We want a small robot vacuum for people who'd never pay for a real one: students, small flats, gift buyers. It's a cheap product and cost comes before everything else, at about 200,000 a year. It works on dry indoor hard floors only. It needn't map rooms or talk to a phone, but it has to keep moving and get itself away from walls and chair legs. It should pick up dust, hair and crumbs, and get at the dirt along the skirting.

Keep the body within 250 mm across (soft bristles may stick out) and 75 mm high so it goes under the sofa, and the whole thing under 450 g. It should sweep a strip at least 225 mm wide, travel at 0.15 m/s or more, run 0.45 hours (27 minutes) on a charge and have room for 0.1 litre of dust. People must be able to empty it, take the filter out and pull hair off the brushes without tools.

Charging is from the 5 V USB lead we already buy, with a 3.5 x 1.35 mm barrel plug and a grip up to 9.5 mm thick. It mustn't run while it's plugged in. One control for on and off is plenty.

---

**Getting off a wall with no brain**

The hard requirement is leaving a wall at a price that allows almost nothing. The usual answer is two driven wheels with a motor each, bumper switches and a controller. That is two drive motors, a moving bumper and firmware, all to choose a direction that may as well be random.

I would rather let the gearing choose. Two wheels sit fast on one short axle in a carrier that can swivel endlessly under the front. An upright shaft on the swivel axis drives the axle through a pair of equal bevel gears. On a free run the two wheels hold the carrier's heading. When the body is blocked, the torque turns the carrier instead, until the wheels point somewhere free. The motor could ride on the carrier, but endless rotation would then need slip rings. I keep it in the body, so no wire crosses a joint.

Two free wheels of 30 mm carry the rear, 132 mm behind the swivel. The tyres are 20 mm across and run 15.3 mm either side of the swivel axis.

**Torque for the turn**

At the 450 g limit the weight is 4.4 N. I put two fifths, 1.8 N, on the front. Scrubbing both tyres round at a friction of 0.5 takes at most 1.8 x 0.5 x 15.3 = 14 N mm at the swivel.

A 130-size brushed motor gives 1 N mm at 8,000 rpm. A spur train of 50:1 would need three stages of about 3.7:1, and the lying motor would still need a right-angle turn. A single-start worm on a 20-tooth wheel does the turn and 20:1 in one mesh. A 12-tooth pinion on a 30-tooth gear makes it 50:1. The wheels then run at 160 rpm, which is pi x 20 x 160 / 60 = 168 mm/s.

The worm's lead angle is 5.7 degrees. In grease, at a friction of 0.08, it passes 53%, so the lay shaft gets 20 x 0.53 = 10.6 N mm. I allow 3 of that for the brushes, and (10.6 - 3) x 2.5 leaves 19 N mm at the swivel before bearing losses. Dry, at 0.25, the worm passes 27% and the same sum gives 6 N mm: the robot could stay at the wall. So grease is part of the design.

If someone holds one wheel while the motor stalls at 4 N mm, up to 4 x 50 x 0.53 = 106 N mm reaches a 2 mm axle end. That is 16 x 106 / (pi x 8) = 67 MPa in shear, which plain cold-heading steel carries, as it yields in shear above 100 MPa. The acetal bevel teeth are still to be worked out for it, and may need a wider face. The gear shafts and the drive axle are cold-formed steel wire, knurled where a hub is pressed on.

The gearbox halves are acetal, so the shafts run in moulded bores without bushes. The worm is acetal and its wheel PA6, since unlike plastics wear each other less. The carrier's neck runs in an 11 mm sleeve of the gearbox tray with 0.2 mm of play. A ring on its roof carries the front's weight against the base. The output bevel sits 0.5 mm under the carrier's roof and keeps the carrier from dropping out when the robot is lifted.

**Reaching the skirting**

Two side brushes stand 144 mm apart, ahead of the body's middle. Their bristle tips run 54.8 mm from each axis, so the strip is 144 + 2 x 54.8 = 254 mm wide, beyond a 220 mm body on both sides. A motor for each brush would add two motors, leads and plugs. Instead the lay shaft carries a geared pulley that meshes with a twin, and the two turn opposite ways. Each drives a brush through a rubber belt at 2:1, so the brushes run at 200 rpm and sweep inward. The belt should slip when a brush jams, which protects the gears.

The brush hubs are PP with three nylon tufts pressed in. Each snaps onto a split acetal spindle with sloping barbs, so a pull by hand frees it for cleaning.

**Air, dust and the height of the deck**

Dirt goes up through a slot of 62.5 x 10 mm into a dust cavity, and the air goes down through a felt filter into the fan. With the fan behind the filter, hair can't reach the impeller. The impeller is 48 mm across and turns at 12,000 rpm on a second 130 motor, a tip speed of 30 m/s.

This stack sets the height. The motor stands with its face at 36.6 mm, the casing and a foam gasket take it to 48.5, the filter ring ends at 55 and the lid's top is at 61. A shallow turret on the deck, for looks, ends at 65.

The cavity's pit wraps round the fan housing. Its plan is about 27 cm2, of which the throat takes 8. Dust heaped above the throat's top may fall back out, and a throat ending 8.4 mm above the floor would leave only (27 - 8) x 0.84 = 16 cm3 below it. So the throat rises 36.4 mm, level with the housing. Below its top lie (27 - 8) x 3.64 = 69 cm3 in the pit and 29 x 1.4 = 41 cm3 on the shelves over the rear wheels, 0.11 litre in all. It stands midway between the pit's front wall and the housing, which leaves the mould 2.4 mm of steel on either side.

A soft TPE flap, 0.5 mm thick, is glued to the cavity's front wall and lies on the throat. The air lifts it, and it falls shut when the fan stops, to hold the dust in while the robot is carried. The lid has a tongue at the front and two hooks at the rear. It comes off by a finger recess.

**One cell, one board**

The motors draw 0.4 + 0.55 = 0.95 A. One 14500 lithium-ion cell of 500 mAh gives 0.5 / 0.95 = 0.53 hours and weighs 19 g. Three AA nickel cells weigh about 78 g, and the 60 g extra could push the robot past its limit.

One board carries a latching switch under the button, the barrel jack, a linear charger at 0.28 A and a resettable fuse for each motor. The switch's line runs through the jack's break contact, so a plug stops both motors however the switch stands. The jack lies just inside the wall, behind a hole that lets the 9.5 mm grip reach it. The leads run over the base between pegs, and each motor and the cell has its own plug.

**What 200,000 a year asks of the shapes**

At this volume nearly every plastic piece is injection moulded. Base, shell and lid are ABS with walls of 1.5 to 1.6 mm, thinner ribs and cored bosses, so the outside shows little sink. The base pulls straight. The shell needs two slides, for the rear vents and the charging hole. Six 2.6 x 30 screws close the body; the bosses of base and shell meet halfway up, so neither needs a very deep core.

Assembly builds up on the base. The gearbox is closed as a unit and screwed down. The greased carrier comes from below, then the output bevel, the axle and the snap-on cover. Rear wheels snap in. Spindles go up through their towers, and their pulleys snap on above. Then come cell, belts, fan, board and plugs, then the shell with the flap glued in, and last the filter, lid and brushes. The owner reaches the dust, filter and brushes by hand. A new cell means undoing the six screws.

**Against the brief**

The model that follows doesn't yet have the stair sensors asked for below. They can't wait: it isn't released until they are in.

- Width: met, 220 mm against 250. Height: met, 65 mm against 75.
- Mass: met on paper. The pieces come to some 415 g, and leads, grease and the board's small parts add a few more, so the stair sensors have under 35 g of the 450. To be weighed.
- Swept width: met, 254 mm against 225. The middle 34 mm lies between the two brushes and is left to the suction slot.
- Speed: met at the motor's rated speed, 0.168 m/s against 0.15. It drops as the cell empties, to 0.15 near 3.7 x 0.15 / 0.168 = 3.3 V, so the end of a run is to be tested and may call for a faster motor.
- Running time: met on the motors' rated currents, 0.53 hours against 0.45. That leaves the stair sensors 0.5 / 0.45 - 0.95 = 0.16 A at most. To be tested with a dirty filter and an aged cell.
- Dust room: met by volume, 0.11 litre below the throat's top against 0.1. Dust heaped higher may still fall out when the robot stops or is carried. The flap may cost some suction and hold up a large crumb, and whether it keeps 0.1 litre in is to be tested.
- Leaving walls and chair legs: 19 N mm against 14 on paper, and the carrier's ring takes some 1.8 x 0.2 x 8 = 3 more. To be tested, also after the grease has aged. If it stays there, it needs a stronger motor.
- Pick-up of dust, hair and crumbs: to be tested. The slot's lip, 3 mm off the floor, stops thicker crumbs and needs gaps in front.
- Skirting: alongside, the bristles reach 17 mm past the body. Head-on they end 23 mm short, so the brushes may have to move forward.
- Emptying, filter and brushes without tools: met as drawn, a pull frees each. Its force is to be tested.
- Charging lead, and no running while plugged in: met, by a 10 mm hole for the 9.5 mm grip and the jack's break contact.
- One control: met, one button.
- Cost: not costed, which has to be done before release. Two motors, one cell, one simple board and the stair sensors are the main bought items.

Nothing senses a stair, so it will fall down one, and may hit someone below or trip them. It needs infrared floor sensors at its rim that cut both motors before a wheel reaches the edge. How many and where has to be worked out; they add cost, and the robot will wait there to be picked up. A dark floor may look like an edge to them and stop it too, which is to be tested.

Some weak spots stay open. The lowest point, under the axle's gear, is 2 mm off the floor, so it stops at rug edges. There is no timer: a run left alone ends when the cell's protection cuts off. The belts' grip and the tufts' press fit are still to be proved. Whether it must cross rugs (on larger tyres), leave a stair by itself or have a timer is a question for the buyer.

design.py (build123d, millimetres) builds the pieces and their assembly, and ends with product, the parts list, where each made piece names the folder of its shop programs. Its other words: bodies: what moves as one, the first standing still; joins: how the copies of a body hold; joints: a tree, each at 0 in the pose drawn; holds_by: the pair that keeps a setting, or hand, or load; stops: copies that meet at the end of a range; couples: gears, screws, belts and cables; rolls: how it runs on the floor; cables: drawn only; order: each copy with the way it comes from, and how far; show: about six seconds of the product at work; along: threaded on before the wire is fixed; yearly: how many are made in a year; spec: the ratings, loads, sizes and flows of such a product; drives: what moves each axis. Part 1 of 2:

FILE: design.py
"""Mini bump-and-go floor sweeper. The front is -y, and heights are taken from the floor."""
import math
from collections import namedtuple
from functools import cache

from build123d import *


ADD, CUT, KEEP = Mode.ADD, Mode.SUBTRACT, Mode.INTERSECT
SIDES = (-1, 1)


def polar(r, angle, about=(0, 0)):
    return about[0] + r * math.cos(math.radians(angle)), about[1] + r * math.sin(math.radians(angle))


def lean(height, draft=1.0):
    """How far a wall with this draft moves over that height."""
    return height * math.tan(math.radians(draft))


# Mouldings and fits
WALL, THIN, RIB = 1.5, 1.4, 1.1
DRAFT, RIB_DRAFT, NECK_DRAFT = 1.0, 0.6, 0.55
SINK = 0.2  # how far a feature is drawn into the wall that it grows from
PLAY = 0.2
SHAFT_D, STOUT_D, SHOULDER = 2.0, 2.5, 0.5
PRESS_D, STOUT_PRESS_D, MOTOR_PRESS_D = 1.92, 2.42, 1.95  # bores for the knurls of the shafts and of a motor
RUN_D, STOUT_RUN_D = SHAFT_D + PLAY, STOUT_D + PLAY
LAY_COLLAR_D, STOUT_COLLAR_D = SHAFT_D + 2 * SHOULDER, STOUT_D + 2 * SHOULDER
BORE_END, BORE_VENT = 1, 1  # the floor on which a shaft's end stops in its hub, and the air hole through it
CASE_SCREW, CASE_SCREW_L, INNER_SCREW, SCREW_L = 2.6, 30, 2.3, 8
CASE_PILOT, CASE_CLEAR, PILOT, CLEAR = 2.15, 2.9, 1.9, 2.6
POST_D, SPIGOT = 4.8, 1

# Body
BODY_R, FLAT_R, RIM_IN_R, DECK_R = 110, 106, 99.8, 96.5
UNDER_Z, BEVEL_Z, SEAM_Z, RIM_Z, GROOVE_Z, DECK_Z = 7, 9.5, 15, 58, 57.2, 61
SIDE_WALL = 1.6
FLOOR_Z, CEILING_Z, LEDGE_UNDER_Z = UNDER_Z + WALL, DECK_Z - WALL, GROOVE_Z - WALL
ROOT_Z = FLOOR_Z - SINK / 2
NOTCH_X, NOTCH_Y, NOTCH_W, NOTCH_SLANT = 102.2, -2.9, 9.4, 20
CASE_SCREWS = [(-31.7, -98.5), (66.5, -78.5), (-94.6, -1), (94.6, -1), (-38.2, 95.5), (38.2, 95.5)]
COUNTERBORE_D, COUNTERBORE_Z = 6.2, 12.5
CASE_BOSS_D, CASE_BOSS_Z, NEST_H = 5.2, 37, 2  # the bosses of base and shell meet halfway up
RIM_RIBS = [12, 28, 54, 82, 98, 126, 152, 168, 222, 238, 264, 276, 296, 320]
GATE_D, BASE_GATE, SHELL_GATE, HOUSING_GATES = 2.4, (0, 47), (0, -27), [(s * 36.5, 47) for s in SIDES]
MOUTH_Y, MOUTH_L, MOUTH_W, MOUTH_WALL, MOUTH_Z = -0.6, 65.5, 13, 1.5, 3
THROAT_Z, SKIRT_H = 50, 2.5  # the throat is as high as the fan's housing, to keep the dust below its top
FLAP_L, FLAP_T, FLAP_TOP_Z, FLAP_LIFT = 15.5, 0.5, 57, 30
VENT_W, VENT_R, VENT_STEP_Z = 66, 106.5, 44
VENTS, VENT_PITCH, VENT_SLOT, VENT_Z = 7, 8.4, 4.4, (36, 52)
FINGER_W, FINGER_Y, FINGER_Z = 19, 93.3, 55

# Lid and dust cavity
LID_X, LID_Y, LID_R, LID_GAP, LEDGE_Z = 22, 35.5, 56, 0.3, 57.5
LID_FRONT, DECK_TIP_Y = LID_Y - LID_R, 65
BIN_R, BIN_REAR_R, BIN_FRONT, LIP = 51.5, 90.5, -10, 1.2
SHELF_Z, PIT_Z, PIT_REAR = 36, 13.6, 38
PIT_UNDER_Z = PIT_Z - WALL
TONGUE_W, TONGUE_L = 34, 2.8
HOOK_ANGLES, HOOK_R, HOOK_W, HOOK_T, HOOK_BARB, CATCH_Z = (61, 119), 95.5, 8, 1.0, 1.0, 48.5
HOOK_SLOT, HOOK_LEAD = (93.2, HOOK_R + LID_GAP, 11), 1.1
TURRET, TURRET_D, TURRET_Z, MOAT_D, MOAT_Z = (0, -58.5), 44, 65, 52, 58.6
TURRET_PEG = 14
BUTTON_ANGLE, BUTTON_R, BUTTON_D, BUTTON_GUIDE_Z, BUTTON_TRAVEL = -123.5, 78, 21, 57, 2
BUTTON = polar(BUTTON_R, BUTTON_ANGLE)
BUTTON_LUG_R, BUTTON_LUG_W, BUTTON_LUG_Z = 12, 6, 55.9

# Fan and filter
FAN, HOUSING_R, HOUSING_Z = (0, 58.5), 49.5, 50
COLLAR_R, COLLAR_Z, FELT, FELT_R, RING_R, RING_Z, RING_EARS = 23, 54, 0.8, 26.6, 25.3, 55, 140
FELT_SQUEEZE, CROSS_W, CROSS_H = 0.3, 1.6, 3.2
MOTOR_D, MOTOR_FLAT, MOTOR_L, NOSE_D, NOSE_L, TAIL_D, TAIL_L = 20.1, 15.1, 25, 6.15, 1.7, 10, 2.3  # 130 can
MOTOR_SHAFT_L, MOTOR_STUB_L = 9.4, 3.6  # out of the can's front and back
TAB_X, TAB_BACK, TAB_OUT = 4.5, 23, 10
FAN_SEAT_Z, FAN_RIB_R = 11.6, 20.5
CASING_Z = FAN_SEAT_Z + MOTOR_L
CASING_FLOOR_Z, CASING_TOP_Z = CASING_Z + THIN, 45.7
FAN_TOP_Z, FAN_SPIGOT_R = CASING_TOP_Z + THIN, COLLAR_R - THIN - 0.3
GASKET_W, GASKET_T = 4, 2  # squeezed to 1.4 under the housing
SPIRAL, SPIRAL_FROM, SPIRAL_TO, DUCT_GAP = (26, 35), 108, 400, 0.25
DUCT_W = (VENTS - 1) * VENT_PITCH + VENT_SLOT + 1
DUCT_R = BODY_R - SIDE_WALL - lean(CASING_Z - SEAM_Z) - DUCT_GAP
DUCT_TOP_R = VENT_R - WALL + lean(RIM_Z - CASING_TOP_Z) - DUCT_GAP
FAN_POST_Z, FAN_BOSS_D, CUP_D, CUP_FLOOR = 26, 7.8, 10.4, 1.2
FAN_SCREW_Z = FAN_POST_Z + 2 * CUP_FLOOR
FAN_SCREWS = [polar(35.5, 160), polar(39, 270), polar(42, 10)]
IMPELLER_R, EYE_R, BLADES, IMPELLER_Z, BLADE_TOP_Z = 24, 14, 9, 38.9, 45

# Rear wheels
REAR_X, REAR_Y, REAR_D, REAR_W, REAR_AXLE_L = 69.2, 56, 30, 10.5, 28
REAR_Z = REAR_D / 2
POCKET_W, POCKET_L, HOOD_R, HOOD_WALL = 16.5, 35, 19.2, 1.3
SLOT_L, SLOT_W, CLAW_GAP, CLAW_Z = 31, 3.2, 1.2, 14

# Swivel drive
SWIVEL, SWIVEL_ANGLE, WELL_R, WELL_RIM_Z = (0, -76), -55, 24, 4
WELL_Z, WELL_TOP_Z, SLEEVE_D, SLEEVE_Z, NECK_D, NECK_Z = 21.5, 23, 9.2, 20.8, 6.4, 32
WHEEL_D, WHEEL_W, WHEEL_X, WHEEL_RIM_R, WHEEL_BOSS, AXLE_L = 20, 4.8, 15.3, 7.4, 3.8, 34
AXLE_Z, TYRE_STRETCH = WHEEL_D / 2, 0.25
CARRIER_D, CARRIER_W, COVER_Z, BULGE_Z, BULGE_W = 37, 22.5, 4, 2, 11.7
CARRIER_CEILING_Z, CARRIER_TOP_Z = 19.3, 20.5
WINDOW_Y, WINDOW_W, SNAP_W, SNAP_T, SNAP_BARB = (9.3, 12.4), 8.4, 7, 1.3, 0.7
PEG, PEG_D = (-7.8, 9), 3

# Gearbox: worm 1 : 20, spur 12 : 30, bevel 18 : 18, so 50 : 1 to the wheels; belts 1 : 2, so 40 : 1 to the brushes.
MODULE, PRESSURE, THINNING = 0.5, 20, 0.09
WORM_WHEEL_TEETH, PINION_TEETH, OUTPUT_TEETH, PULLEY_TEETH, SHIFT = 20, 12, 30, 20, 0.3
WORM_D, WORM_L, WORM_LEAD, WORM_THREAD = 5, 9.7, math.pi * MODULE, 0.62
BEVEL_MODULE, BEVEL_TEETH, BEVEL_TOE, BEVEL_HUB, BEVEL_HUB_D = 0.6, 18, 3.6, 8.8, 5.4
BEVEL_R = BEVEL_MODULE * BEVEL_TEETH / 2
PULLEY_X = MODULE * PULLEY_TEETH / 2
SPUR_CENTRES = MODULE * (PINION_TEETH + OUTPUT_TEETH) / 2
LAY_ANGLE = math.degrees(math.acos(-PULLEY_X / SPUR_CENTRES))
LAY, IDLER = polar(SPUR_CENTRES, LAY_ANGLE), polar(SPUR_CENTRES, 180 - LAY_ANGLE)  # from the swivel's axis, as is all in the gearbox
MOTOR_X, MOTOR_Y = LAY[0] - (MODULE * WORM_WHEEL_TEETH + WORM_D) / 2, LAY[1] + 8  # the face of its can; the shaft points forward
TRAY_FLOOR_Z = WELL_TOP_Z + 1.3
SPLIT_Z = TRAY_FLOOR_Z + MOTOR_FLAT / 2
FACE, OUTPUT_Z = 3, 34
PIP_R, PIP_GROOVE_W, PIP_GROOVE_DEPTH = 3, 1.6, 0.5  # the circle on which the output gear's gate runs, and its groove in the lid
WORM_WHEEL_Z, GEAR_TOP_Z = SPLIT_Z - FACE / 2, OUTPUT_Z + FACE
BOX_CEILING_Z = GEAR_TOP_Z + PLAY
BOX_TOP_Z = BOX_CEILING_Z + THIN
WORM_GAP = 1  # to the motor's nose: the worm thrusts that way, and takes up the rotor's end play without touching it
WORM_START = NOSE_L + WORM_GAP
WORM_SEAT = MOTOR_SHAFT_L - WORM_START  # the depth at which the motor's shaft stops in it
LID_SCREWS, BOX_SCREWS = [(0, -14.5), (3.6, 25), (-28.6, 30)], [(15, 5.5), (-15, -5.5)]
LUG_Z, LUG_D, TRAY_LUG_D = SPLIT_Z - WALL, 7.4, 6.4
IDLER_HEAD_Z, IDLER_HEAD_D, IDLER_HEAD = 31.4, 3.6, 0.8
BELT, BELT_Z, SMALL_GROOVE_D, LARGE_GROOVE_D = 1.2, 42.8, 6.8, 14.8
PULLEY_Z, PULLEY_TEETH_Z, PULLEY_TOP_Z = BOX_TOP_Z + PLAY, 41.2, 44.4
OUTPUT_SHAFT_Z, LAY_SHAFT_Z, PIN_TOP_Z = AXLE_Z + BEVEL_TOE, TRAY_FLOOR_Z, PULLEY_TOP_Z - BORE_END

# Brushes
BRUSH_X, BRUSH_Y, BRUSH_ANGLES = 72, -32, {-1: 66, 1: 77}
DISH_R, DISH_IN_R, DISH_Z, DISH_TOP_Z = 28.25, 21, 12, 17
TOWER_Z, SPINDLE_D, JOURNAL_D, PULLEY_HUB_Z = 39.5, 4, 7, 46
BRUSH_STEM, PULLEY_STEM, STEM_BARB, STEM_PLAY = (5, 3.6, 2.6), (3.2, 2.4, 1.3), 0.4, 0.12  # diameter, flats, slit
HUB_FACE_R, HUB_R, HUB_Z, HUB_KNEE_Z, HUB_TOP_Z, SOCKET_Z, SOCKET_D = 13.8, 18, 4, 11, 12.6, (8, 15.4), 7.6
TUFT_WINDOW_R, TUFT_WINDOW_W = (9, 11.6), 4
RETAINER_Z, LEG_R, LEG_W, LEG_TOP_Z, LEG_CATCH = 11.4, (9.2, 11.35), 3.6, 15, 0.5
TUFT_R, TUFT_Z, TUFT_TILT, TUFT_HOLE_D, TUFT_D, TUFT_ROOT, TUFT_L, TUFT_FAN, BRISTLE_D = 7.5, 8.5, 13.5, 3.5, 3.62, 7, 48, 6.5, 0.4

# Cell and board; the board's x runs outward from the button
CELL_Y, CELL_D, CELL_L, TAPE, TAPE_SQUEEZE, SADDLE_X = -19.5, 14.3, 52, (32, 10, 2), 0.6, 21
CELL_Z = FLOOR_Z + TAPE[2] - TAPE_SQUEEZE + CELL_D / 2
BOARD_X, BOARD_W, BOARD_T, BOARD_Z, BOARD_CORNER = (-9, 27), 38, 1.6, 26.6, 2
BOARD_TOP_Z = BOARD_Z + BOARD_T
BOARD_SCREWS, BOARD_HOLE, GUSSET_L = [(9, 4), (22.3, -12)], 2.7, 8
BOARD_PINS, BOARD_PIN_HOLE = [(-6, s * 14) for s in SIDES], 2.2
SWITCH_W, SWITCH_H, PLUNGER, PLUNGER_H = 7, 7, (3, 2), 12
SWITCH_PINS = [(x, y) for y in (-2.5, 2.5) for x in (-2, 0, 2)]
JACK_FRONT, JACK_L, JACK_W, JACK_H, JACK_AXIS, JACK_HOLE = 28.9, 11.5, 5, 7, 3.8, (9.2, 10)
JACK_MOUTH = (*polar(BODY_R - WALL, BUTTON_ANGLE), BOARD_TOP_Z + JACK_AXIS)
JACK_PINS = [(19, 0), (23.5, 0), (21.2, 2.1)]
LAMP, LAMP_D, LAMP_H, SPACER_D, SPACER_H, LAMP_HOLE = (0, BUTTON_D / 2 + PLAY), 3, 5, 4, 20, 0.9
LAMP_PINS = [(LAMP[0] + s * 1.27, LAMP[1]) for s in (1, -1)]
PIN_HOLE, PIN_L, PLUG_GRIP = 1.0, 3, 0.06
Series = namedtuple("Series", "pitch back front high out hole")  # of a side-entry socket, from its row of pins; out: the back of its plug
PH, XH = Series(2, 1.35, 6.25, 4.8, 8.25, 0.75), Series(2.5, 2.3, 9.2, 6.1, 11.2, 0.95)  # JST PH, JST XH
Socket = namedtuple("Socket", "x edge poles series")
SOCKETS = {"fan": Socket(2.5, -1, 2, PH), "cell": Socket(12.3, -1, 3, XH), "drive": Socket(10, 1, 2, PH)}
WIRE_D, WIRE_BEND, PEG_H, WIRE_PEG_D = 1.2, 4.5, 7, 2.2
WIRE_PEGS, DRIVE_WIRE_X, DRIVE_PEGS = (-38.5, -17), -36, (-26, SWIVEL[1] + MOTOR_Y + TAB_BACK)

ON_BOARD = Location((*BUTTON, 0), (0, 0, BUTTON_ANGLE))
ON_SWIVEL = Location((*SWIVEL, 0))
ON_FAN = Location((*FAN, 0))


def placed(frame, points):
    """Points of a sub-assembly in the body's plan."""
    return [tuple((frame * Location(p)).position)[:2] for p in points]


# ---------------------------------------------------------------- features

def turned(profile, mode=ADD):
    """Revolves (r, z) corners about the upright axis; a third number rounds that corner."""
    with BuildSketch() as section:
        Polygon(*[p[:2] for p in profile], align=None)
        for p in profile:
            if len(p) > 2:
                fillet(section.vertices().sort_by_distance(p[:2])[0], p[2])
    add(Solid.revolve(Plane.XZ * section.face(), 360, Axis.Z), mode=mode)


def prism(outline, z0, z1, mode=ADD, draft=DRAFT):
    """Extrudes an outline from z0 to z1, up or down. It narrows on its way by the draft, or widens by a negative one."""
    way = math.copysign(1, z1 - z0)
    solid = Solid.extrude(Pos(0, 0, z0) * outline.face(), (0, 0, z1 - z0))
    if draft:
        sides = [f for f in solid.faces() if abs(f.normal_at().Z) < 0.5]
        solid = solid.draft(sides, Plane((0, 0, z0), z_dir=(0, 0, way)), draft)
    add(solid, mode=mode)


def block(xs, ys, z0, z1, mode=ADD, draft=DRAFT, corner=0):
    """A rectangular prism over the spans xs and ys."""
    with BuildSketch() as plan:
        with Locations((sum(xs) / 2, sum(ys) / 2)):
            Rectangle(abs(xs[1] - xs[0]), abs(ys[1] - ys[0]))
        if corner:
            fillet(plan.vertices(), corner)
    prism(plan.sketch, z0, z1, mode, draft)


def post(d, z0, z1, mode=ADD, draft=RIB_DRAFT):
    """A round boss or hole, d across at z0."""
    turned([(0, z0), (d / 2, z0), (d / 2 - lean(abs(z1 - z0), draft), z1), (0, z1)], mode)


def bore(d, z0, z1, lead=0.3, draft=0):
    """A hole with a lead-in at z0. Bearings and press fits have no draft."""
    way = math.copysign(1, z1 - z0)
    turned([(0, z0), (d / 2 + lead, z0), (d / 2, z0 + way * lead), (d / 2 - lean(abs(z1 - z0), draft), z1), (0, z1)], CUT)


def stopped_bore(d, z0, z1, lead=0.3):
    """A press fit from z0, in which the shaft's end stops on a floor short of z1."""
    bore(d, z0, z1 - BORE_END, lead)
    post(BORE_VENT, z1 - BORE_END, z1, CUT, 0)


def pilot(d, z0, z1):
    """The cored hole in which a screw cuts its thread."""
    bore(d, z0, z1, draft=RIB_DRAFT)


def screw_post(top, floor=FLOOR_Z):
    """A post for an inner screw, cored down to the floor that it stands on."""
    post(POST_D, top, floor - SINK / 2, draft=-RIB_DRAFT)
    pilot(PILOT, top, floor)


def post_seat(z):
    """A recess under a lug, which centres it on the top of a post at z."""
    r = (POST_D + PLAY) / 2
    turned([(0, z - SPIGOT), (r + 0.3, z - SPIGOT), (r + 0.02, z - SPIGOT + 0.3), (r, z), (0, z)], CUT)


def across(profile, width, mode=ADD):
    """Extrudes (x, z) corners to both sides of the plane y = 0."""
    with BuildSketch(Plane.XZ.offset(-width / 2)) as section:
        Polygon(*profile, align=None)
    add(Solid.extrude(section.sketch.face(), (0, -width, 0)), mode=mode)


def span(width, middle=0):
    return middle - width / 2, middle + width / 2


def slot_outline(length, width, at=(0, 0), turn=0):
    with BuildSketch() as plan:
        with Locations(at):
            SlotOverall(length, width, rotation=turn)
    return plan.sketch


def flatted_outline(d, flats, turn=0):
    """A circle with two flats, which lie along x."""
    with BuildSketch() as plan:
        Circle(d / 2)
        Rectangle(2 * d, flats, rotation=turn, mode=KEEP)
    return plan.sketch


def dimple(z, way):
    """The pip of a gate in its dish. Base and shell are fed through these."""
    turned([(GATE_D / 2, z), (2.4, z), (1.9, z - way * 0.5), (GATE_D / 2 + 0.02, z - way * 0.5)], CUT)


# ---------------------------------------------------------------- base and shell

def mouth_outline(grow):
    return slot_outline(MOUTH_L + 2 * grow, MOUTH_W + 2 * grow, (0, MOUTH_Y))


def notch_outline(side, grow=0, back=NOTCH_X):
    """The channel down each side that imitates a bumper's split."""
    slope, out = math.tan(math.radians(NOTCH_SLANT)), BODY_R + 5
    edge = lambda x, y: (side * x, y + (x - NOTCH_X) * slope)
    rear, front = NOTCH_Y + grow, NOTCH_Y - NOTCH_W - grow
    with BuildSketch() as plan:
        Polygon(*[edge(back - grow, front), edge(out, front), edge(out, rear), edge(back - grow, rear)][::side], align=None)
    return plan.sketch


@cache
def wheel_hood(grow):
    """The pocket of a rear wheel, or with grow the hood over it."""
    with BuildPart() as hood:
        block(span(POCKET_W + 2 * grow), span(POCKET_L + 2 * grow), ROOT_Z if grow else UNDER_Z - 1, 40, corner=1.5 + grow)
        with Locations((0, 0, REAR_Z - 2)):
            Cylinder(HOOD_R + grow, 2 * POCKET_W, rotation=(0, 90, 0), mode=KEEP)
    return hood.part


@cache
def axle_slot():
    """The way of a rear axle: it narrows between the claws, and ends in a seat in each wall of the hood."""
    low, seat = UNDER_Z - 1, SHAFT_D / 2 + 0.03
    with BuildPart() as slot:
        with Locations(Rot(0, 0, 90)):
            across([(-SLOT_W / 2, low), (SLOT_W / 2, low), (SLOT_W / 2 - 0.1, CLAW_Z - 3), (CLAW_GAP / 2, CLAW_Z - 0.6), (CLAW_GAP / 2, CLAW_Z),
                    (-CLAW_GAP / 2, CLAW_Z), (-CLAW_GAP / 2, CLAW_Z - 0.6), (0.1 - SLOT_W / 2, CLAW_Z - 3)], 2 * SLOT_L)
        block(span(SLOT_L), span(2 * SLOT_W), low, REAR_Z, KEEP)
        with Locations(Rot(0, 0, 90)):
            across([(-SLOT_W / 2 - 0.5, low), (SLOT_W / 2 + 0.5, low), (seat, REAR_Z), (seat - 0.1, REAR_Z + SHAFT_D / 2),
                    (0.1 - seat, REAR_Z + SHAFT_D / 2), (-seat, REAR_Z)], POCKET_W + 2 * HOOD_WALL + 0.4)
    return slot.part


@cache
def make_base():
    brushes, wheels = [(s * BRUSH_X, BRUSH_Y) for s in SIDES], [(s * REAR_X, REAR_Y) for s in SIDES]
    inside = BODY_R - SIDE_WALL
    with BuildPart() as recess:
        turned([(0, FLOOR_Z), (FLAT_R - 0.5, FLOOR_Z), (inside - 0.3, BEVEL_Z + 0.8), (inside, SEAM_Z), (0, SEAM_Z)])
        for s in SIDES:
            prism(notch_outline(s, WALL), SEAM_Z, UNDER_Z, CUT, -DRAFT)
    with BuildPart() as base:
        turned([(0, UNDER_Z), (FLAT_R, UNDER_Z), (BODY_R - 0.3, BEVEL_Z), (BODY_R, SEAM_Z), (0, SEAM_Z)])
        add(recess.part, mode=CUT)
        for s in SIDES:
            prism(notch_outline(s), SEAM_Z, UNDER_Z - 1, CUT, -DRAFT)
        # Ribs that stiffen the rim and centre the shell
        with Locations(*[Rot(0, 0, a) for a in RIM_RIBS]):
            add(rim_rib())
        # Swivel well, with the hole that centres the gearbox
        with Locations(SWIVEL):
            turned([(0, WELL_RIM_Z), (WELL_R + WALL, WELL_RIM_Z, 0.4), (WELL_R + WALL + 0.15, UNDER_Z + SINK), (WELL_R + WALL - 0.25, WELL_TOP_Z, 1), (0, WELL_TOP_Z)])
            post(2 * WELL_R, WELL_RIM_Z, WELL_Z, CUT, DRAFT)
            bore(SLEEVE_D + PLAY, WELL_TOP_Z, WELL_Z, draft=DRAFT)
        # Dished brush wells, each with the tower that bears its spindle
        with Locations(*brushes):
            roof = DISH_TOP_Z + WALL
            turned([(0, ROOT_Z), (DISH_R + 0.6, ROOT_Z), (DISH_IN_R + WALL, DISH_Z + 1), (DISH_IN_R + THIN, roof, 1),
                    (JOURNAL_D / 2 + 1.7, roof, 0.8), (JOURNAL_D / 2 + 1.1, TOWER_Z, 0.5), (0, TOWER_Z)])
            turned([(0, UNDER_Z - 1), (DISH_R + 1, UNDER_Z - 1), (DISH_R + 1, UNDER_Z), (DISH_R, UNDER_Z, 2), (DISH_IN_R, DISH_Z, 1), (DISH_IN_R - 0.2, DISH_TOP_Z),
                    (JOURNAL_D / 2 + 0.5, DISH_TOP_Z), (JOURNAL_D / 2 + 0.15, DISH_TOP_Z + 0.35), (JOURNAL_D / 2 + 0.11, DISH_TOP_Z + 3),
                    (JOURNAL_D / 2 - 0.3, TOWER_Z - 3), (SPINDLE_D / 2 + 0.12, TOWER_Z - 2), (SPINDLE_D / 2 + 0.1, TOWER_Z), (0, TOWER_Z)], CUT)
        # Suction lip with its rounded edge, and the throat that the floor of the dust cavity stands on
        add(suction_lip())
        prism(mouth_outline(0), UNDER_Z + SINK, PIT_UNDER_Z)
        prism(mouth_outline(-MOUTH_WALL), MOUTH_Z, PIT_UNDER_Z, CUT, RIB_DRAFT)
        # Wheel hoods, claws and end stops for the rear axles
        with Locations(*wheels):
            add(wheel_hood(HOOD_WALL))
            for s in SIDES:
                block((s * (POCKET_W / 2 + HOOD_WALL + 1), s * (REAR_AXLE_L / 2 + 0.2)), span(SLOT_W + 2), ROOT_Z, CLAW_Z)
                block((s * (SLOT_L / 2 - 0.2), s * (SLOT_L / 2 + HOOD_WALL)), span(SLOT_W + 2), ROOT_Z, REAR_Z + 1.5)
            add([wheel_hood(0), axle_slot()], mode=CUT)
        with Locations(*[facing_out(at) for at in CASE_SCREWS]):
            add(case_boss())
            post(COUNTERBORE_D, UNDER_Z - 1, COUNTERBORE_Z, CUT, DRAFT)
        # Seat of the fan motor: a hollow pip that clears the stub of its shaft, and four stepped ribs
        with Locations(FAN):
            turned([(0, UNDER_Z - 0.5), (3.8, UNDER_Z - 0.5), (4.3, UNDER_Z + SINK), (0, UNDER_Z + SINK)])
            post(5, FLOOR_Z, UNDER_Z + 0.5, CUT, 10)
            for turn, reach in ((0, MOTOR_D / 2), (90, MOTOR_FLAT / 2), (180, MOTOR_D / 2), (270, MOTOR_FLAT / 2)):
                with Locations(Rot(0, 0, turn)):
                    add(motor_rib(reach))
        with Locations(BASE_GATE):
            dimple(UNDER_Z, -1)
        # Gussets that take the push of the charging plug; two rests take the button's, and their pins place the board
        with Locations(*[ON_BOARD * Location(at, turn) for at, turn in zip(BOARD_SCREWS, (0, 180))]):
            add(gusset(BOARD_Z - PIN_L))
        with Locations(*placed(ON_BOARD, BOARD_PINS)):
            r, tip = (BOARD_PIN_HOLE - PLAY) / 2, BOARD_TOP_Z + 0.8
            turned([(0, ROOT_Z), (r + 0.7, ROOT_Z), (r + 0.5, BOARD_Z), (r, BOARD_Z), (r - 0.02, BOARD_TOP_Z), (r - 0.4, tip), (0, tip)])
        # Posts for fan casing and board on the floor, and for the gearbox on the well
        for frame, screws, top, floor in ((ON_FAN, FAN_SCREWS, FAN_POST_Z, FLOOR_Z), (ON_BOARD, BOARD_SCREWS, BOARD_Z, FLOOR_Z), (ON_SWIVEL, BOX_SCREWS, LUG_Z, WELL_TOP_Z)):
            with Locations(*placed(frame, screws)):
                screw_post(top, floor)
        # Cradle of the cell, with a stop at each end
        for s in SIDES:
            with Locations((s * SADDLE_X, CELL_Y)):
                add(cell_saddle())
            block((s * (CELL_L / 2 + PLAY), s * (CELL_L / 2 + PLAY + RIB + SINK)), span(8, CELL_Y), ROOT_Z, CELL_Z - 2, draft=RIB_DRAFT)
        # Pegs that guide the fan's leads, and a pair that grips the drive motor's
        with Locations(WIRE_PEGS):
            with GridLocations(6, 0, 2, 1):
                post(WIRE_PEG_D, ROOT_Z, FLOOR_Z + PEG_H)
        with Locations(DRIVE_PEGS):
            with GridLocations(0, WIRE_PEG_D + WIRE_D - 0.15, 1, 2):
                post(WIRE_PEG_D, ROOT_Z, FLOOR_Z + PEG_H)
    return base.part


def suction_lip():
    with BuildPart() as lip:
        prism(mouth_outline(0), UNDER_Z + SINK, MOUTH_Z)
        fillet(lip.faces().sort_by(Axis.Z)[0].edges(), 0.6)
    return lip.part


def facing_out(at):
    """A frame at this place in the plan, with its x pointing away from the body's centre."""
    return Location((*at, 0), (0, 0, math.degrees(math.atan2(at[1], at[0]))))


def case_boss():
    """A tube over the counterbore of a case screw. Its three ribs rise past its end and nest the shell's boss"""
    outer, r, shoulder, top = COUNTERBORE_D / 2 + 1.3, CASE_BOSS_D / 2, COUNTERBORE_Z + WALL, CASE_BOSS_Z + NEST_H
    with BuildPart() as rib:
        across([(r - 0.4, COUNTERBORE_Z + 1), (r + 1.55, COUNTERBORE_Z + 1), (r + 1.3, top), (r + 0.6, top), (r + 0.15, CASE_BOSS_Z + 0.8), (r + 0.1, CASE_BOSS_Z),
                (r - 0.4, CASE_BOSS_Z)], 2 * THIN)
        block((0, 2 * outer), span(THIN), COUNTERBORE_Z + 1, top, KEEP, RIB_DRAFT)
    with BuildPart() as boss:
        turned([(0, ROOT_Z), (outer, ROOT_Z), (outer - 0.1, shoulder), (r + 0.3, shoulder), (r + 0.1, CASE_BOSS_Z), (0, CASE_BOSS_Z)])
        with PolarLocations(0, 3, 60):
            add(rib.part)
        post(CASE_CLEAR, COUNTERBORE_Z, CASE_BOSS_Z, CUT, -RIB_DRAFT)
    return boss.part


def rim_rib():
    inside = BODY_R - SIDE_WALL
    with BuildPart() as rib:
        across([(101, ROOT_Z), (FLAT_R, ROOT_Z), (inside + 0.5, BEVEL_Z + 0.5), (inside + 0.5, SEAM_Z), (inside - 0.2, SEAM_Z),
                (inside - 0.25, SEAM_Z + 1.5), (inside - 1, SEAM_Z + 3), (inside - 2.5, SEAM_Z + 3)], 2 * RIB)
        block((95, BODY_R), span(RIB + 0.15), ROOT_Z, SEAM_Z + 3, KEEP, RIB_DRAFT)
    return rib.part


def gusset(top):
    with BuildPart() as rib:
        across([(0, ROOT_Z), (GUSSET_L, ROOT_Z), (POST_D / 2 + 1, top), (0, top)], 2 * THIN)
        block((-1, 2 * GUSSET_L), span(THIN), ROOT_Z, top, KEEP, RIB_DRAFT)
    return rib.part


def motor_rib(reach):
    top = FAN_SEAT_Z + 10
    with BuildPart() as rib:
        across([(TAIL_D / 2 + 0.4, ROOT_Z), (FAN_RIB_R, ROOT_Z), (reach + 2.5, top), (reach + 0.9, top), (reach + 0.2, top - 1.5),
                (reach + 0.08, FAN_SEAT_Z), (TAIL_D / 2 + 0.5, FAN_SEAT_Z)], 2 * RIB)
        block((0, 2 * FAN_RIB_R), span(RIB + SINK), ROOT_Z, top, KEEP, RIB_DRAFT)
    return rib.part


def cell_saddle():
    """Its rear horn is low, and leaves that side to the shell's rib."""
    with BuildPart() as saddle:
        block(span(RIB + SINK), (-CELL_D / 2 - 2, CELL_D / 2), ROOT_Z, CELL_Z, draft=RIB_DRAFT)
        block(span(2 * WALL), (0, CELL_D), CELL_Z - 4, CELL_Z, CUT, 0)
        with Locations((0, 0, CELL_Z)):
            Cylinder(CELL_D / 2 + 0.1, 2 * WALL, rotation=(0, 90, 0), mode=CUT)
    return saddle.part


def cell_rib():
    """Comes down from the lid's ledge along the dust cavity's wall, and holds the cell in its tape"""
    with BuildPart() as rib:
        block(span(WALL + 0.1), (LID_FRONT - 1.3, BIN_FRONT - 0.3), LEDGE_UNDER_Z + SINK, CELL_Z + 3.5, draft=0.55)
        with Locations((0, CELL_Y, CELL_Z)):
            Cylinder(CELL_D / 2, 2 * WALL, rotation=(0, 90, 0), mode=CUT)
    return rib.part


def kidney_outline(r, rear_r, front=None):
    """The shape of lid and dust cavity: two side arcs, a rear arc about the body's centre and a straight front."""
    with BuildSketch() as plan:
        with Locations((0, LID_Y)):
            SlotCenterToCenter(2 * LID_X, 2 * r)
            Rectangle(2 * LID_X + r, BODY_R, align=(Align.CENTER, Align.MIN))
        Circle(rear_r, mode=KEEP)
        if front:
            with Locations((0, front)):
                Rectangle(2 * BODY_R, BODY_R, align=(Align.CENTER, Align.MAX), mode=CUT)
    return plan.sketch


def bin_outline(grow):
    return kidney_outline(BIN_R + grow, BIN_REAR_R + grow, BIN_FRONT - grow)


@cache
def dust_cavity(grow):
    """Two shelves over the wheel hoods and a pit round the throat, less the fan's housing. With grow: the outside of its walls."""
    r = HOUSING_R - grow
    with BuildSketch() as housing:
        with Locations(FAN):
            Circle(r)
            Rectangle(2 * r, BODY_R, align=(Align.CENTER, Align.MIN))
    with BuildPart() as shelves:
        block(span(2 * BODY_R), span(2 * BODY_R), 0, SHELF_Z - grow, draft=0)
        block(span(2 * (HOUSING_R - 1 + grow)), (-BODY_R / 2, PIT_REAR + grow), SHELF_Z, 0, CUT, corner=1.5 + grow)
        prism(housing.sketch, HOUSING_Z - grow, 0, draft=-DRAFT)
        if not grow:
            fillet(shelves.faces().sort_by(Axis.Z)[-1].edges(), 0.8)
    with BuildPart() as cavity:
        prism(bin_outline(grow), DECK_Z, PIT_Z - grow, draft=RIB_DRAFT)
        add(shelves.part, mode=CUT)
    return cavity.part


@cache
def vent_recess(grow):
    with BuildPart() as recess:
        block(span(VENT_W + 2 * grow), (BIN_REAR_R, BODY_R + 5), VENT_STEP_Z - grow, DECK_Z + 1, draft=-DRAFT)
        post(2 * (VENT_R - grow), RIM_Z, VENT_STEP_Z - 5, CUT, -DRAFT)
        post(2 * (VENT_R - grow), RIM_Z, DECK_Z + 2, CUT, DRAFT)
    return recess.part


@cache
def vent_slots():
    with BuildPart() as slots:
        with Locations(Plane.XZ):
            with GridLocations(VENT_PITCH, 0, VENTS, 1):
                block(span(VENT_SLOT), VENT_Z, -BODY_R - 2, -RIM_IN_R, corner=1)
    return slots.part


@cache
def jack_hole():
    """Lets a plug's grip of up to 9.5 through to the jack's face. Its slide draws along y, so it is a little oval"""
    with BuildPart() as hole:
        with Locations(Location(JACK_MOUTH, (90, 0, 0))):
            prism(slot_outline(JACK_HOLE[1], JACK_HOLE[0], turn=90), -5, 8, draft=-DRAFT)
    return hole.part


@cache
def tongue_slot():
    with BuildPart() as slot:
        block(span(TONGUE_W + 2), (LID_FRONT - 2 * WALL, LID_FRONT + 1.8), LEDGE_UNDER_Z - 1, CEILING_Z)
    return slot.part


@cache
def hook_slot():
    """The lid's hook swings in 0.9 further out than it sits, and the slot's outer edge is a ramp that leads it in."""
    (inner, outer, width), top, low = HOOK_SLOT, LEDGE_Z + 0.1, LEDGE_UNDER_Z - SINK
    with BuildPart() as slot:
        across([(inner, top), (outer + HOOK_LEAD, top), (outer - 0.15, low), (inner + 0.05, low)], 2 * width)
        block((0, BODY_R), span(width), top, low, KEEP)
    return slot.part


@cache
def shell_room():
    inside = BODY_R - SIDE_WALL
    with BuildPart() as room:
        turned([(0, PIT_Z - 5), (inside, PIT_Z - 5), (inside, SEAM_Z), (inside - lean(RIM_Z - SEAM_Z), RIM_Z - 1.2), (RIM_IN_R + WALL, CEILING_Z - 0.5),
                (RIM_IN_R + WALL - 0.1, LEDGE_UNDER_Z), (DECK_R - WALL + 0.1, LEDGE_UNDER_Z), (DECK_R - WALL, CEILING_Z), (0, CEILING_Z)])
        for s in SIDES:
            prism(notch_outline(s, WALL), SEAM_Z, DECK_Z, CUT, -DRAFT)
        prism(kidney_outline(LID_R + WALL, RIM_IN_R), LEDGE_UNDER_Z, DECK_Z, CUT, -DRAFT)
        add([dust_cavity(WALL), vent_recess(WALL)], mode=CUT)
        block(span(FINGER_W + 2 * WALL), (BIN_REAR_R, BODY_R), FINGER_Z - WALL, DECK_Z, CUT, -DRAFT)
        with Locations(TURRET):
            turned([(0, MOAT_Z - WALL), (TURRET_D / 2 + 1.2, MOAT_Z - WALL), (MOAT_D / 2 + 1.5, CEILING_Z + SINK), (0, CEILING_Z + SINK)], CUT)
        with Locations(BUTTON):
            post(BUTTON_D + 3.2, BUTTON_GUIDE_Z, DECK_Z, CUT, -DRAFT)
        # Ribs that the lid's hooks catch under
        with Locations(*[Rot(0, 0, a) for a in HOOK_ANGLES]):
            block((HOOK_SLOT[1], HOOK_SLOT[1] + WALL), span(HOOK_SLOT[2]), CATCH_Z, GROOVE_Z, CUT, -RIB_DRAFT)
        # Bosses of the case screws, each tied to the wall by a rib
        for at in CASE_SCREWS:
            with Locations(facing_out(at)):
                post(CASE_BOSS_D, CASE_BOSS_Z, DECK_Z, CUT, -RIB_DRAFT)
                block((0, 9), span(0.9), CASE_BOSS_Z + NEST_H, DECK_Z, CUT, -RIB_DRAFT)
    return room.part


@cache
def make_shell():
    top_r = BODY_R - lean(RIM_Z - SEAM_Z)
    with BuildPart() as shell:
        turned([(0, SEAM_Z), (BODY_R, SEAM_Z), (top_r, RIM_Z, 0.8), (RIM_IN_R + 4, DECK_Z - 1.1, 20), (RIM_IN_R, DECK_Z - 0.3, 0.4), (RIM_IN_R - 0.1, GROOVE_Z),
                (DECK_R + 0.1, GROOVE_Z), (DECK_R, DECK_Z, 0.5), (0, DECK_Z)])
        add(dust_cavity(WALL))
        add(shell_room(), mode=CUT)
        for s in SIDES:
            prism(notch_outline(s), SEAM_Z, DECK_Z + 1, CUT, -DRAFT)
            prism(notch_outline(s, lean(GROOVE_Z - SEAM_Z) + 0.1, RIM_IN_R - 1), GROOVE_Z, DECK_Z + 1, CUT, -DRAFT)
        # Seat of the lid, with the sealing lip round the dust cavity
        prism(kidney_outline(LID_R, RIM_IN_R - 1), DECK_Z + 1, LEDGE_Z, CUT)
        for s in SIDES:
            block((s * 60, s * 72), (DECK_TIP_Y, DECK_TIP_Y + 3), LEDGE_Z, DECK_Z + 1, CUT, -DRAFT)
        prism(bin_outline(LIP), LEDGE_Z - SINK, CEILING_Z)
        add([dust_cavity(0), vent_recess(0), vent_slots(), jack_hole(), tongue_slot()], mode=CUT)
        block(span(FINGER_W), (FINGER_Y, BODY_R), FINGER_Z, DECK_Z + 1, CUT, -DRAFT)
        with Locations(*[Rot(0, 0, a) for a in HOOK_ANGLES]):
            add(hook_slot(), mode=CUT)
        # The throat's upper part stands in the closed floor of the pit; a skirt under it laps the base's part
        prism(mouth_outline(0), PIT_Z - SINK, THROAT_Z, draft=RIB_DRAFT)
        prism(mouth_outline(THIN), PIT_UNDER_Z + SINK, PIT_UNDER_Z - SKIRT_H)
        prism(mouth_outline(0), PIT_UNDER_Z, PIT_UNDER_Z - SKIRT_H, CUT, -8)
        prism(mouth_outline(-MOUTH_WALL), PIT_UNDER_Z, THROAT_Z, CUT, RIB_DRAFT)
        with Locations(*[(s * SADDLE_X, 0) for s in SIDES]):
            add(cell_rib())
        # Filter collar, with a cross that bears the felt
        with Locations(FAN):
            post(2 * COLLAR_R, HOUSING_Z - SINK, COLLAR_Z)
            post(2 * (COLLAR_R - THIN), COLLAR_Z, HOUSING_Z - WALL, CUT, -DRAFT)
            with Locations(Rot(0, 0, 45), Rot(0, 0, 135)):
                block(span(2 * COLLAR_R - THIN), span(CROSS_W), COLLAR_Z, COLLAR_Z - CROSS_H, draft=RIB_DRAFT)
        with Locations(*HOUSING_GATES):
            dimple(HOUSING_Z, 1)
        with Locations(SHELL_GATE):
            dimple(DECK_Z, 1)
        # Moat of the turret, and the button's guide
        with Locations(TURRET):
            turned([(0, MOAT_Z), (TURRET_D / 2 + 0.5, MOAT_Z), (MOAT_D / 2, DECK_Z), (0, DECK_Z)], CUT)
            with Locations((0, 0), (0, TURRET_PEG)):
                post(CLEAR, MOAT_Z, MOAT_Z - WALL, CUT, 0)
        with Locations(BUTTON):
            r = BUTTON_D / 2 + 2 * PLAY
            turned([(0, BUTTON_GUIDE_Z), (r, BUTTON_GUIDE_Z), (r + 0.05, DECK_Z - 0.5), (r + 0.45, DECK_Z), (0, DECK_Z)], CUT)
        # The case screws' bosses are cored up to the deck or the rim that they hang from
        for at in CASE_SCREWS:
            with Locations(at):
                pilot(CASE_PILOT, CASE_BOSS_Z, CEILING_Z if math.hypot(*at) < DECK_R else RIM_Z + 0.5)
    return shell.part


@cache
def lid_hook():
    """Its barb has a back of 45 degrees, so that a finger lifts the lid"""
    back, tip, ramp = HOOK_R - HOOK_T, CATCH_Z - 3.6, CATCH_Z + LID_GAP - 0.05
    with BuildPart() as hook:
        across([(back - 0.2, CEILING_Z + SINK), (back, tip), (back + 0.5, tip), (HOOK_R + HOOK_BARB, ramp - HOOK_BARB - 0.3), (HOOK_R + HOOK_BARB, ramp - HOOK_BARB),
                (HOOK_R, ramp), (HOOK_R, CEILING_Z + SINK)], 2 * HOOK_W)
        block((BIN_REAR_R, RIM_IN_R), span(HOOK_W), CEILING_Z + SINK, tip, KEEP)
    return hook.part


@cache
def make_lid():
    with BuildPart() as lid:
        prism(kidney_outline(LID_R - LID_GAP, DECK_R), CEILING_Z, DECK_Z, draft=3)
        # Sealing rib that enters the dust cavity
        prism(bin_outline(-0.5), CEILING_Z, CEILING_Z - 2, draft=3)
        prism(bin_outline(-0.6 - RIB), CEILING_Z, CEILING_Z - 2, CUT, -DRAFT)
        # Tongue that goes under the deck, and two hooks at the rear
        block(span(TONGUE_W), (LID_FRONT - TONGUE_L, LID_FRONT + 1.6), CEILING_Z, CEILING_Z - THIN, draft=3)
        with Locations(*[Rot(0, 0, a) for a in HOOK_ANGLES]):
            add(lid_hook())
    return lid.part


@cache
def make_turret():
    r, under = TURRET_D / 2, TURRET_Z - WALL
    with BuildPart() as turret:
        turned([(r + 0.25, MOAT_Z), (r + 0.1, TURRET_Z, 0.4), (0, TURRET_Z), (0, under), (r - THIN, under, 0.5), (r - THIN + 0.1, MOAT_Z)])
        # Screw boss and clocking peg
        post(POST_D, MOAT_Z, under + SINK, draft=-RIB_DRAFT)
        pilot(PILOT, MOAT_Z, under + 0.4)
        with Locations((0, TURRET_PEG)):
            post(CLEAR - PLAY, under + SINK, MOAT_Z - WALL)
    return turret.part


@cache
def make_button():
    """Moulded in a smoke-tinted clear grade, which looks black until the charge lamp lights it"""
    r, top = BUTTON_D / 2, DECK_Z + 0.3
    stem, seat = BOARD_TOP_Z + SWITCH_H + BUTTON_TRAVEL + 2 * PLAY, BOARD_TOP_Z + PLUNGER_H
    with BuildPart() as button:
        with BuildSketch(Plane.XZ):
            with BuildLine():
                TangentArc((0, top - 1.1), (r - 1, top), tangent=(1, 0))
                TangentArc((r - 1, top), (r - 0.05, top - 0.8), tangent=(1, 0))
                Polyline((r - 0.05, top - 0.8), (r + 0.01, BUTTON_LUG_Z), (r - 1.1, BUTTON_LUG_Z), (r - 1.2, top - 1.4), (0, top - 2.2), (0, top - 1.1))
            make_face()
        revolve(axis=Axis.Z)
        # Three lugs keep it under the deck; between them the gap round it is open to the lamp
        with PolarLocations(0, 3, 30):
            block((r - 0.9, BUTTON_LUG_R), span(BUTTON_LUG_W), BUTTON_LUG_Z, BUTTON_GUIDE_Z)
        # A hollow stem that is pushed onto the switch's plunger, down to two ledges
        block(*[span(w + 2) for w in PLUNGER], stem, top - 1.6, draft=-RIB_DRAFT)
        block(*[span(w - PLUG_GRIP) for w in PLUNGER], stem, seat, CUT, 0)
        block(*[span(w + 0.4) for w in PLUNGER], stem, stem + 0.5, CUT, 30)
        block(span(PLUNGER[0] - 0.8), span(PLUNGER[1] - PLUG_GRIP), seat, top - 2.2, CUT, RIB_DRAFT)
    return button.part


@cache
def make_dust_flap():
    """Moulded to lie shut on the throat, and drawn as the air lifts it. Its x points to the rear; its upright edge is glued to the cavity's front wall."""
    wall = lambda z: BIN_FRONT + lean(DECK_Z - z, RIB_DRAFT)
    heel, lift = (wall(THROAT_Z), THROAT_Z), math.radians(FLAP_LIFT)
    tip = polar(FLAP_L, FLAP_LIFT, heel)
    with BuildPart() as flap:
        across([heel, tip, polar(FLAP_T, FLAP_LIFT + 90, tip), (heel[0] + FLAP_T, THROAT_Z + FLAP_T * (1 / math.cos(lift) + math.tan(lift))),
                (wall(FLAP_TOP_Z) + FLAP_T, FLAP_TOP_Z), (wall(FLAP_TOP_Z), FLAP_TOP_Z)], MOUTH_L)
    return flap.part


@cache
def make_filter():
    r, top, brim = COLLAR_R + FELT, COLLAR_Z + FELT, HOUSING_Z + FELT
    with BuildPart() as felt:
        turned([(0, COLLAR_Z), (COLLAR_R, COLLAR_Z), (COLLAR_R, HOUSING_Z), (FELT_R, HOUSING_Z), (FELT_R, brim), (r, brim), (r, top, FELT), (0, top)])
    return felt.part


@cache
def make_filter_ring():
    low, r = HOUSING_Z + FELT, COLLAR_R + FELT - FELT_SQUEEZE
    with BuildPart() as ring:
        turned([(r + 0.5, low), (RING_R, low), (RING_R - 0.1, RING_Z, 0.4), (r + 0.05, RING_Z), (r, low + 0.5)])
        with Locations(Rot(0, 0, RING_EARS), Rot(0, 0, RING_EARS + 180)):
            block((RING_R - 1, RING_R + 2), span(2.4), low, RING_Z - 0.6, corner=0.8)
    return ring.part


# ---------------------------------------------------------------- fan

def spiral_outline(grow):
    """The inside of the fan's casing, from its tongue round to the duct, which spans all the vent slots."""
    at = lambda t: polar(SPIRAL[0] + (SPIRAL[1] - SPIRAL[0]) * t, SPIRAL_FROM + (SPIRAL_TO - SPIRAL_FROM) * t)
    end, half = DUCT_R - FAN[1] + 8, DUCT_W / 2
    with BuildSketch() as plan:
        with BuildLine():
            arc = ThreePointArc(at(0), at(1 / 8), at(1 / 4))
            for k in (2, 3, 4):
                arc = TangentArc(arc @ 1, at(k / 4), tangent=arc % 1)
            Polyline(at(1), (half, end), (-half, end), (-half, end - 16), at(0))
        make_face()
        if grow:
            offset(amount=grow, kind=Kind.INTERSECTION)
    return plan.sketch

def fan_ears(d, z0, z1):
    for x, y in FAN_SCREWS:
        reach = math.hypot(x, y)
        prism(slot_outline(d + 4, d, (x - 2 * x / reach, y - 2 * y / reach), math.degrees(math.atan2(y, x))), z0, z1)


def trim_duct():
    """The duct's end follows the inside of the shell's wall, with its step."""
    step, low, top = VENT_STEP_Z - WALL - DUCT_GAP, FAN_POST_Z - 2 * SPIGOT, COLLAR_Z
    with Locations((-FAN[0], -FAN[1])):
        turned([(0, low), (DUCT_R, low), (DUCT_R, CASING_Z), (DUCT_R - lean(step - CASING_Z), step), (DUCT_TOP_R + lean(CASING_TOP_Z - step), step),
                (DUCT_TOP_R - lean(top - CASING_TOP_Z), top), (0, top)], KEEP)


@cache
def make_fan_casing():
    with BuildPart() as casing:
        prism(spiral_outline(THIN), CASING_Z, CASING_TOP_Z)
        fan_ears(CUP_D + 0.4, CASING_Z, CASING_FLOOR_Z)
        prism(spiral_outline(0), CASING_TOP_Z, CASING_FLOOR_Z, CUT)
        prism(flatted_outline(MOTOR_D + 2.8, MOTOR_FLAT + 2.8), CASING_Z, CASING_Z - 4)
        prism(flatted_outline(MOTOR_D + 0.1, MOTOR_FLAT + 0.1), CASING_Z, CASING_Z - 4, CUT, -2)
        post(NOSE_D + PLAY, CASING_Z, CASING_FLOOR_Z, CUT, 0)
        # Three cups: each stands centred on a post of the base, and takes a boss of the cover
        with Locations(*FAN_SCREWS):
            post(CUP_D, CASING_Z, FAN_POST_Z - SPIGOT)
            bore(FAN_BOSS_D, CASING_FLOOR_Z, FAN_POST_Z + CUP_FLOOR, 0.4, RIB_DRAFT)
            post_seat(FAN_POST_Z)
            post(CLEAR, FAN_POST_Z, FAN_POST_Z + CUP_FLOOR, CUT, 0)
        trim_duct()
    return casing.part


@cache
def make_fan_cover():
    top, spigot = FAN_TOP_Z, FAN_SPIGOT_R
    with BuildPart() as cover:
        prism(spiral_outline(THIN), CASING_TOP_Z, top)
        fan_ears(FAN_BOSS_D + 0.4, CASING_TOP_Z, top)
        post(2 * EYE_R, CASING_TOP_Z, top, CUT, -20)
        # Grille over the eye, round the impeller's hub, and the spigot that carries the gasket and enters the filter's collar
        post(8.6, CASING_TOP_Z, top)
        with PolarLocations(0, 6):
            block((3.5, EYE_R + 1), span(1.2), CASING_TOP_Z, top)
        post(6.2, top, CASING_TOP_Z, CUT, DRAFT)
        turned([(spigot - 1.2, top), (spigot, top), (spigot - 0.05, HOUSING_Z), (spigot - 0.35, HOUSING_Z + 0.6), (spigot - 1.1, HOUSING_Z + 0.6)])
        # Bosses that reach down into the casing's cups, with 0.16 of play
        with Locations(*FAN_SCREWS):
            post(FAN_BOSS_D, CASING_TOP_Z, FAN_POST_Z + CUP_FLOOR)
            post(FAN_BOSS_D - 2.4, top, FAN_SCREW_Z, CUT)
            post(CLEAR, FAN_SCREW_Z, FAN_POST_Z + CUP_FLOOR, CUT, 0)
        trim_duct()
    return cover.part


@cache
def make_fan_gasket():
    """Soft closed-cell foam, adhesive on its underside. It shuts the way from the body to the impeller's eye."""
    with BuildPart() as gasket:
        post(2 * (FAN_SPIGOT_R + GASKET_W), 0, GASKET_T, draft=0)
        post(2 * FAN_SPIGOT_R, 0, GASKET_T, CUT, 0)
    return gasket.part


@cache
def make_impeller():
    plate, top = IMPELLER_Z + 1.2, CASING_Z + MOTOR_SHAFT_L + BORE_END
    with BuildSketch() as blade:
        with BuildLine():
            camber = ThreePointArc(polar(EYE_R - 3, 0), polar(EYE_R + 3.5, -27), polar(IMPELLER_R - 0.8, -43))
        SlotArc(camber, RIB + 0.1)
    with BuildPart() as impeller:
        turned([(0, IMPELLER_Z), (IMPELLER_R, IMPELLER_Z), (IMPELLER_R - 0.05, plate), (2.5, plate, 1), (2.3, top, 0.5), (0, top)])
        with PolarLocations(0, BLADES):
            prism(blade.sketch, plate, BLADE_TOP_Z)
        stopped_bore(MOTOR_PRESS_D, IMPELLER_Z, top)
    return impeller.part


@cache
def make_motor():
    """The can of a 130-size motor, with its two solder tabs."""
    with BuildPart() as motor:
        prism(flatted_outline(MOTOR_D, MOTOR_FLAT), 0, -MOTOR_L, draft=0)
        post(NOSE_D, 0, NOSE_L, draft=0)
        post(TAIL_D, -MOTOR_L, -MOTOR_L - TAIL_L, draft=0)
        for s in SIDES:
            block(span(1.6, s * TAB_X), (0, TAB_OUT), -TAB_BACK - 0.2, -TAB_BACK + 0.2, draft=0)
        post(SHAFT_D + 0.04, NOSE_L, -MOTOR_L - TAIL_L, CUT, 0)
    return motor.part


@cache
def make_rotor():
    """A motor's shaft; its knurl and the armature are not drawn"""
    with BuildPart() as rotor:
        turned([(0, -MOTOR_L - MOTOR_STUB_L), (SHAFT_D / 2, -MOTOR_L - MOTOR_STUB_L), (SHAFT_D / 2, MOTOR_SHAFT_L - 0.2), (SHAFT_D / 2 - 0.2, MOTOR_SHAFT_L), (0, MOTOR_SHAFT_L)])
    return rotor.part


# ---------------------------------------------------------------- gears and shafts

def toothed(teeth, flank):
    """A gear's outline, with a tooth on +x. flank: (radius, half the tooth's angle) at root, base, middle and tip."""
    rise, fall = ([polar(r, s * half) for r, half in flank] for s in SIDES)
    with BuildLine() as tooth:
        Line(rise[0], rise[1])
        ThreePointArc(*rise[1:])
        Line(rise[3], fall[3])
        ThreePointArc(*fall[:0:-1])
        Polyline(fall[1], fall[0], polar(flank[0][0], 360 / teeth - flank[0][1]))
    with BuildSketch() as outline:
        make_face([edge.rotate(Axis.Z, 360 * k / teeth) for k in range(teeth) for edge in tooth.edges()])
    return outline.sketch


def spur_outline(teeth, shift=0):
    angle, pitch_r = math.radians(PRESSURE), MODULE * teeth / 2
    base, root, tip = pitch_r * math.cos(angle), pitch_r + MODULE * (shift - 1.25), pitch_r + MODULE * (shift + 1)
    involute = lambda r: math.tan(math.acos(base / r)) - math.acos(base / r)
    thickness = MODULE * (math.pi / 2 + 2 * shift * math.tan(angle)) - THINNING
    half = lambda r: math.degrees(thickness / (2 * pitch_r) + involute(pitch_r) - involute(max(r, base)))
    start = max(base, root + 0.1)
    return toothed(teeth, [(r, half(r)) for r in (root, start, (start + tip) / 2, tip)])


@cache
def make_bevel_gear():
    """One of a mitre pair, with spherical involute teeth; its cones' apex is the origin."""
    pitch, distance = math.pi / 4, BEVEL_R * math.sqrt(2)
    base = math.asin(math.sin(pitch) * math.cos(math.radians(PRESSURE)))
    root, tip = pitch - math.atan(1.3 * BEVEL_MODULE / distance), pitch + math.atan(BEVEL_MODULE / distance)
    involute = lambda c: math.acos(min(1, math.cos(c) / math.cos(base))) / math.sin(base) - math.acos(min(1, math.tan(base) / math.tan(c)))
    half = lambda c: math.degrees(math.pi / (2 * BEVEL_TEETH) - THINNING / (2 * BEVEL_R) + involute(pitch) - involute(max(c, base)))
    section = lambda z: toothed(BEVEL_TEETH, [(z * math.tan(c), half(c)) for c in (root, base, (base + tip) / 2, tip)])
    toe, heel, back = section(BEVEL_TOE), section(BEVEL_R), BEVEL_R + 0.8
    with BuildPart() as gear:
        loft([Pos(0, 0, BEVEL_TOE) * toe, Pos(0, 0, BEVEL_R) * heel], ruled=True)
        prism(heel, BEVEL_R, back, draft=0)
        post(BEVEL_HUB_D, back, BEVEL_HUB)
        # Its hub stops on the output shaft's shoulder, and its toe on the axle's collar
        bore(STOUT_PRESS_D, BEVEL_HUB, BEVEL_TOE, 0.2)
        bore(STOUT_PRESS_D, BEVEL_TOE, BEVEL_HUB, 0.2)
    return gear.part


@cache
def make_worm():
    """Single start, right-handed; a gap faces the worm wheel's axis."""
    tip, root, flare = WORM_D / 2 + MODULE, WORM_D / 2 - 1.25 * MODULE, math.tan(math.radians(PRESSURE))
    gap = lambda r: (WORM_LEAD - WORM_THREAD) / 2 + (r - WORM_D / 2) * flare
    first = (MOTOR_Y - LAY[1] - WORM_START) % WORM_LEAD - 2 * WORM_LEAD
    with BuildPart() as groove:
        with BuildSketch(Plane.XZ):
            Polygon((root, -gap(root)), (tip + 0.1, -gap(tip + 0.1)), (tip + 0.1, gap(tip + 0.1)), (root, gap(root)), align=None)
        with BuildLine():
            Helix(WORM_LEAD, WORM_LEAD, WORM_D / 2)
        sweep(is_frenet=True)
    with BuildPart() as worm:
        with Locations(Rot(0, 0, 45)):
            turned([(0, 0), (root - 0.1, 0), (tip, 0.7), (tip, WORM_L - 0.7), (root - 0.1, WORM_L), (0, WORM_L)])
        for k in range(math.ceil(WORM_L / WORM_LEAD) + 2):
            with Locations((0, 0, first + k * WORM_LEAD)):
                add(groove.part, mode=CUT)
        bore(MOTOR_PRESS_D, 0, WORM_SEAT, 0.2)
        post(BORE_VENT, WORM_SEAT, WORM_L, CUT, 0)
    return worm.part


@cache
def make_worm_wheel():
    with BuildPart() as wheel:
        prism(spur_outline(WORM_WHEEL_TEETH), WORM_WHEEL_Z, WORM_WHEEL_Z + FACE, draft=0)
        prism(spur_outline(PINION_TEETH, SHIFT), WORM_WHEEL_Z + FACE, GEAR_TOP_Z, draft=0)
        bore(PRESS_D, GEAR_TOP_Z, WORM_WHEEL_Z, 0.2)
    return wheel.part


@cache
def make_output_gear():
    with BuildPart() as gear:
        prism(spur_outline(OUTPUT_TEETH, -SHIFT), OUTPUT_Z, GEAR_TOP_Z, draft=0)
        bore(STOUT_PRESS_D, OUTPUT_Z, GEAR_TOP_Z, 0.2)
    return gear.part


def belt_groove(d, flange, low):
    """The corners of a pulley's rim from low upward: two flanges with a groove between."""
    half = BELT / 2 + 0.1
    return [(flange, low), (flange, BELT_Z - half - 0.2), (d / 2, BELT_Z - half), (d / 2, BELT_Z + half), (flange, BELT_Z + half + 0.2), (flange, PULLEY_TOP_Z)]


@cache
def make_geared_pulley():
    with BuildPart() as pulley:
        prism(spur_outline(PULLEY_TEETH), PULLEY_Z, PULLEY_TEETH_Z, draft=0)
        turned([(0, PULLEY_TEETH_Z), *belt_groove(SMALL_GROOVE_D, SMALL_GROOVE_D / 2 + 0.85, PULLEY_TEETH_Z), (0, PULLEY_TOP_Z)])
        stopped_bore(PRESS_D, PULLEY_Z, PULLEY_TOP_Z)
    return pulley.part


def shaft_profile(start, *steps):
    """A shaft with chamfered ends, counted from its start. Each step is a diameter and the place where it ends."""
    corners, low, chamfer = [], 0, 0.25
    for d, end in steps:
        corners += [(d / 2, low), (d / 2, end - start)]
        low = end - start
    first, last = corners[0][0], corners[-1][0]
    return [(0, 0), (first - chamfer, 0), (first, chamfer), *corners[1:-1], (last, low - chamfer), (last - chamfer, low), (0, low)]


# Every hub is pressed home, against a shoulder or onto the shaft's end. The lay shaft stands on the tray's floor, which backs it.
OUTPUT_PROFILE = shaft_profile(OUTPUT_SHAFT_Z, (STOUT_D, AXLE_Z + BEVEL_HUB), (STOUT_COLLAR_D, OUTPUT_Z), (STOUT_D, BOX_TOP_Z))
LAY_PROFILE = shaft_profile(LAY_SHAFT_Z, (SHAFT_D, GEAR_TOP_Z), (LAY_COLLAR_D, BOX_TOP_Z), (SHAFT_D, PIN_TOP_Z))
IDLER_PROFILE = shaft_profile(IDLER_HEAD_Z, (IDLER_HEAD_D, IDLER_HEAD_Z + IDLER_HEAD), (SHAFT_D, PIN_TOP_Z))
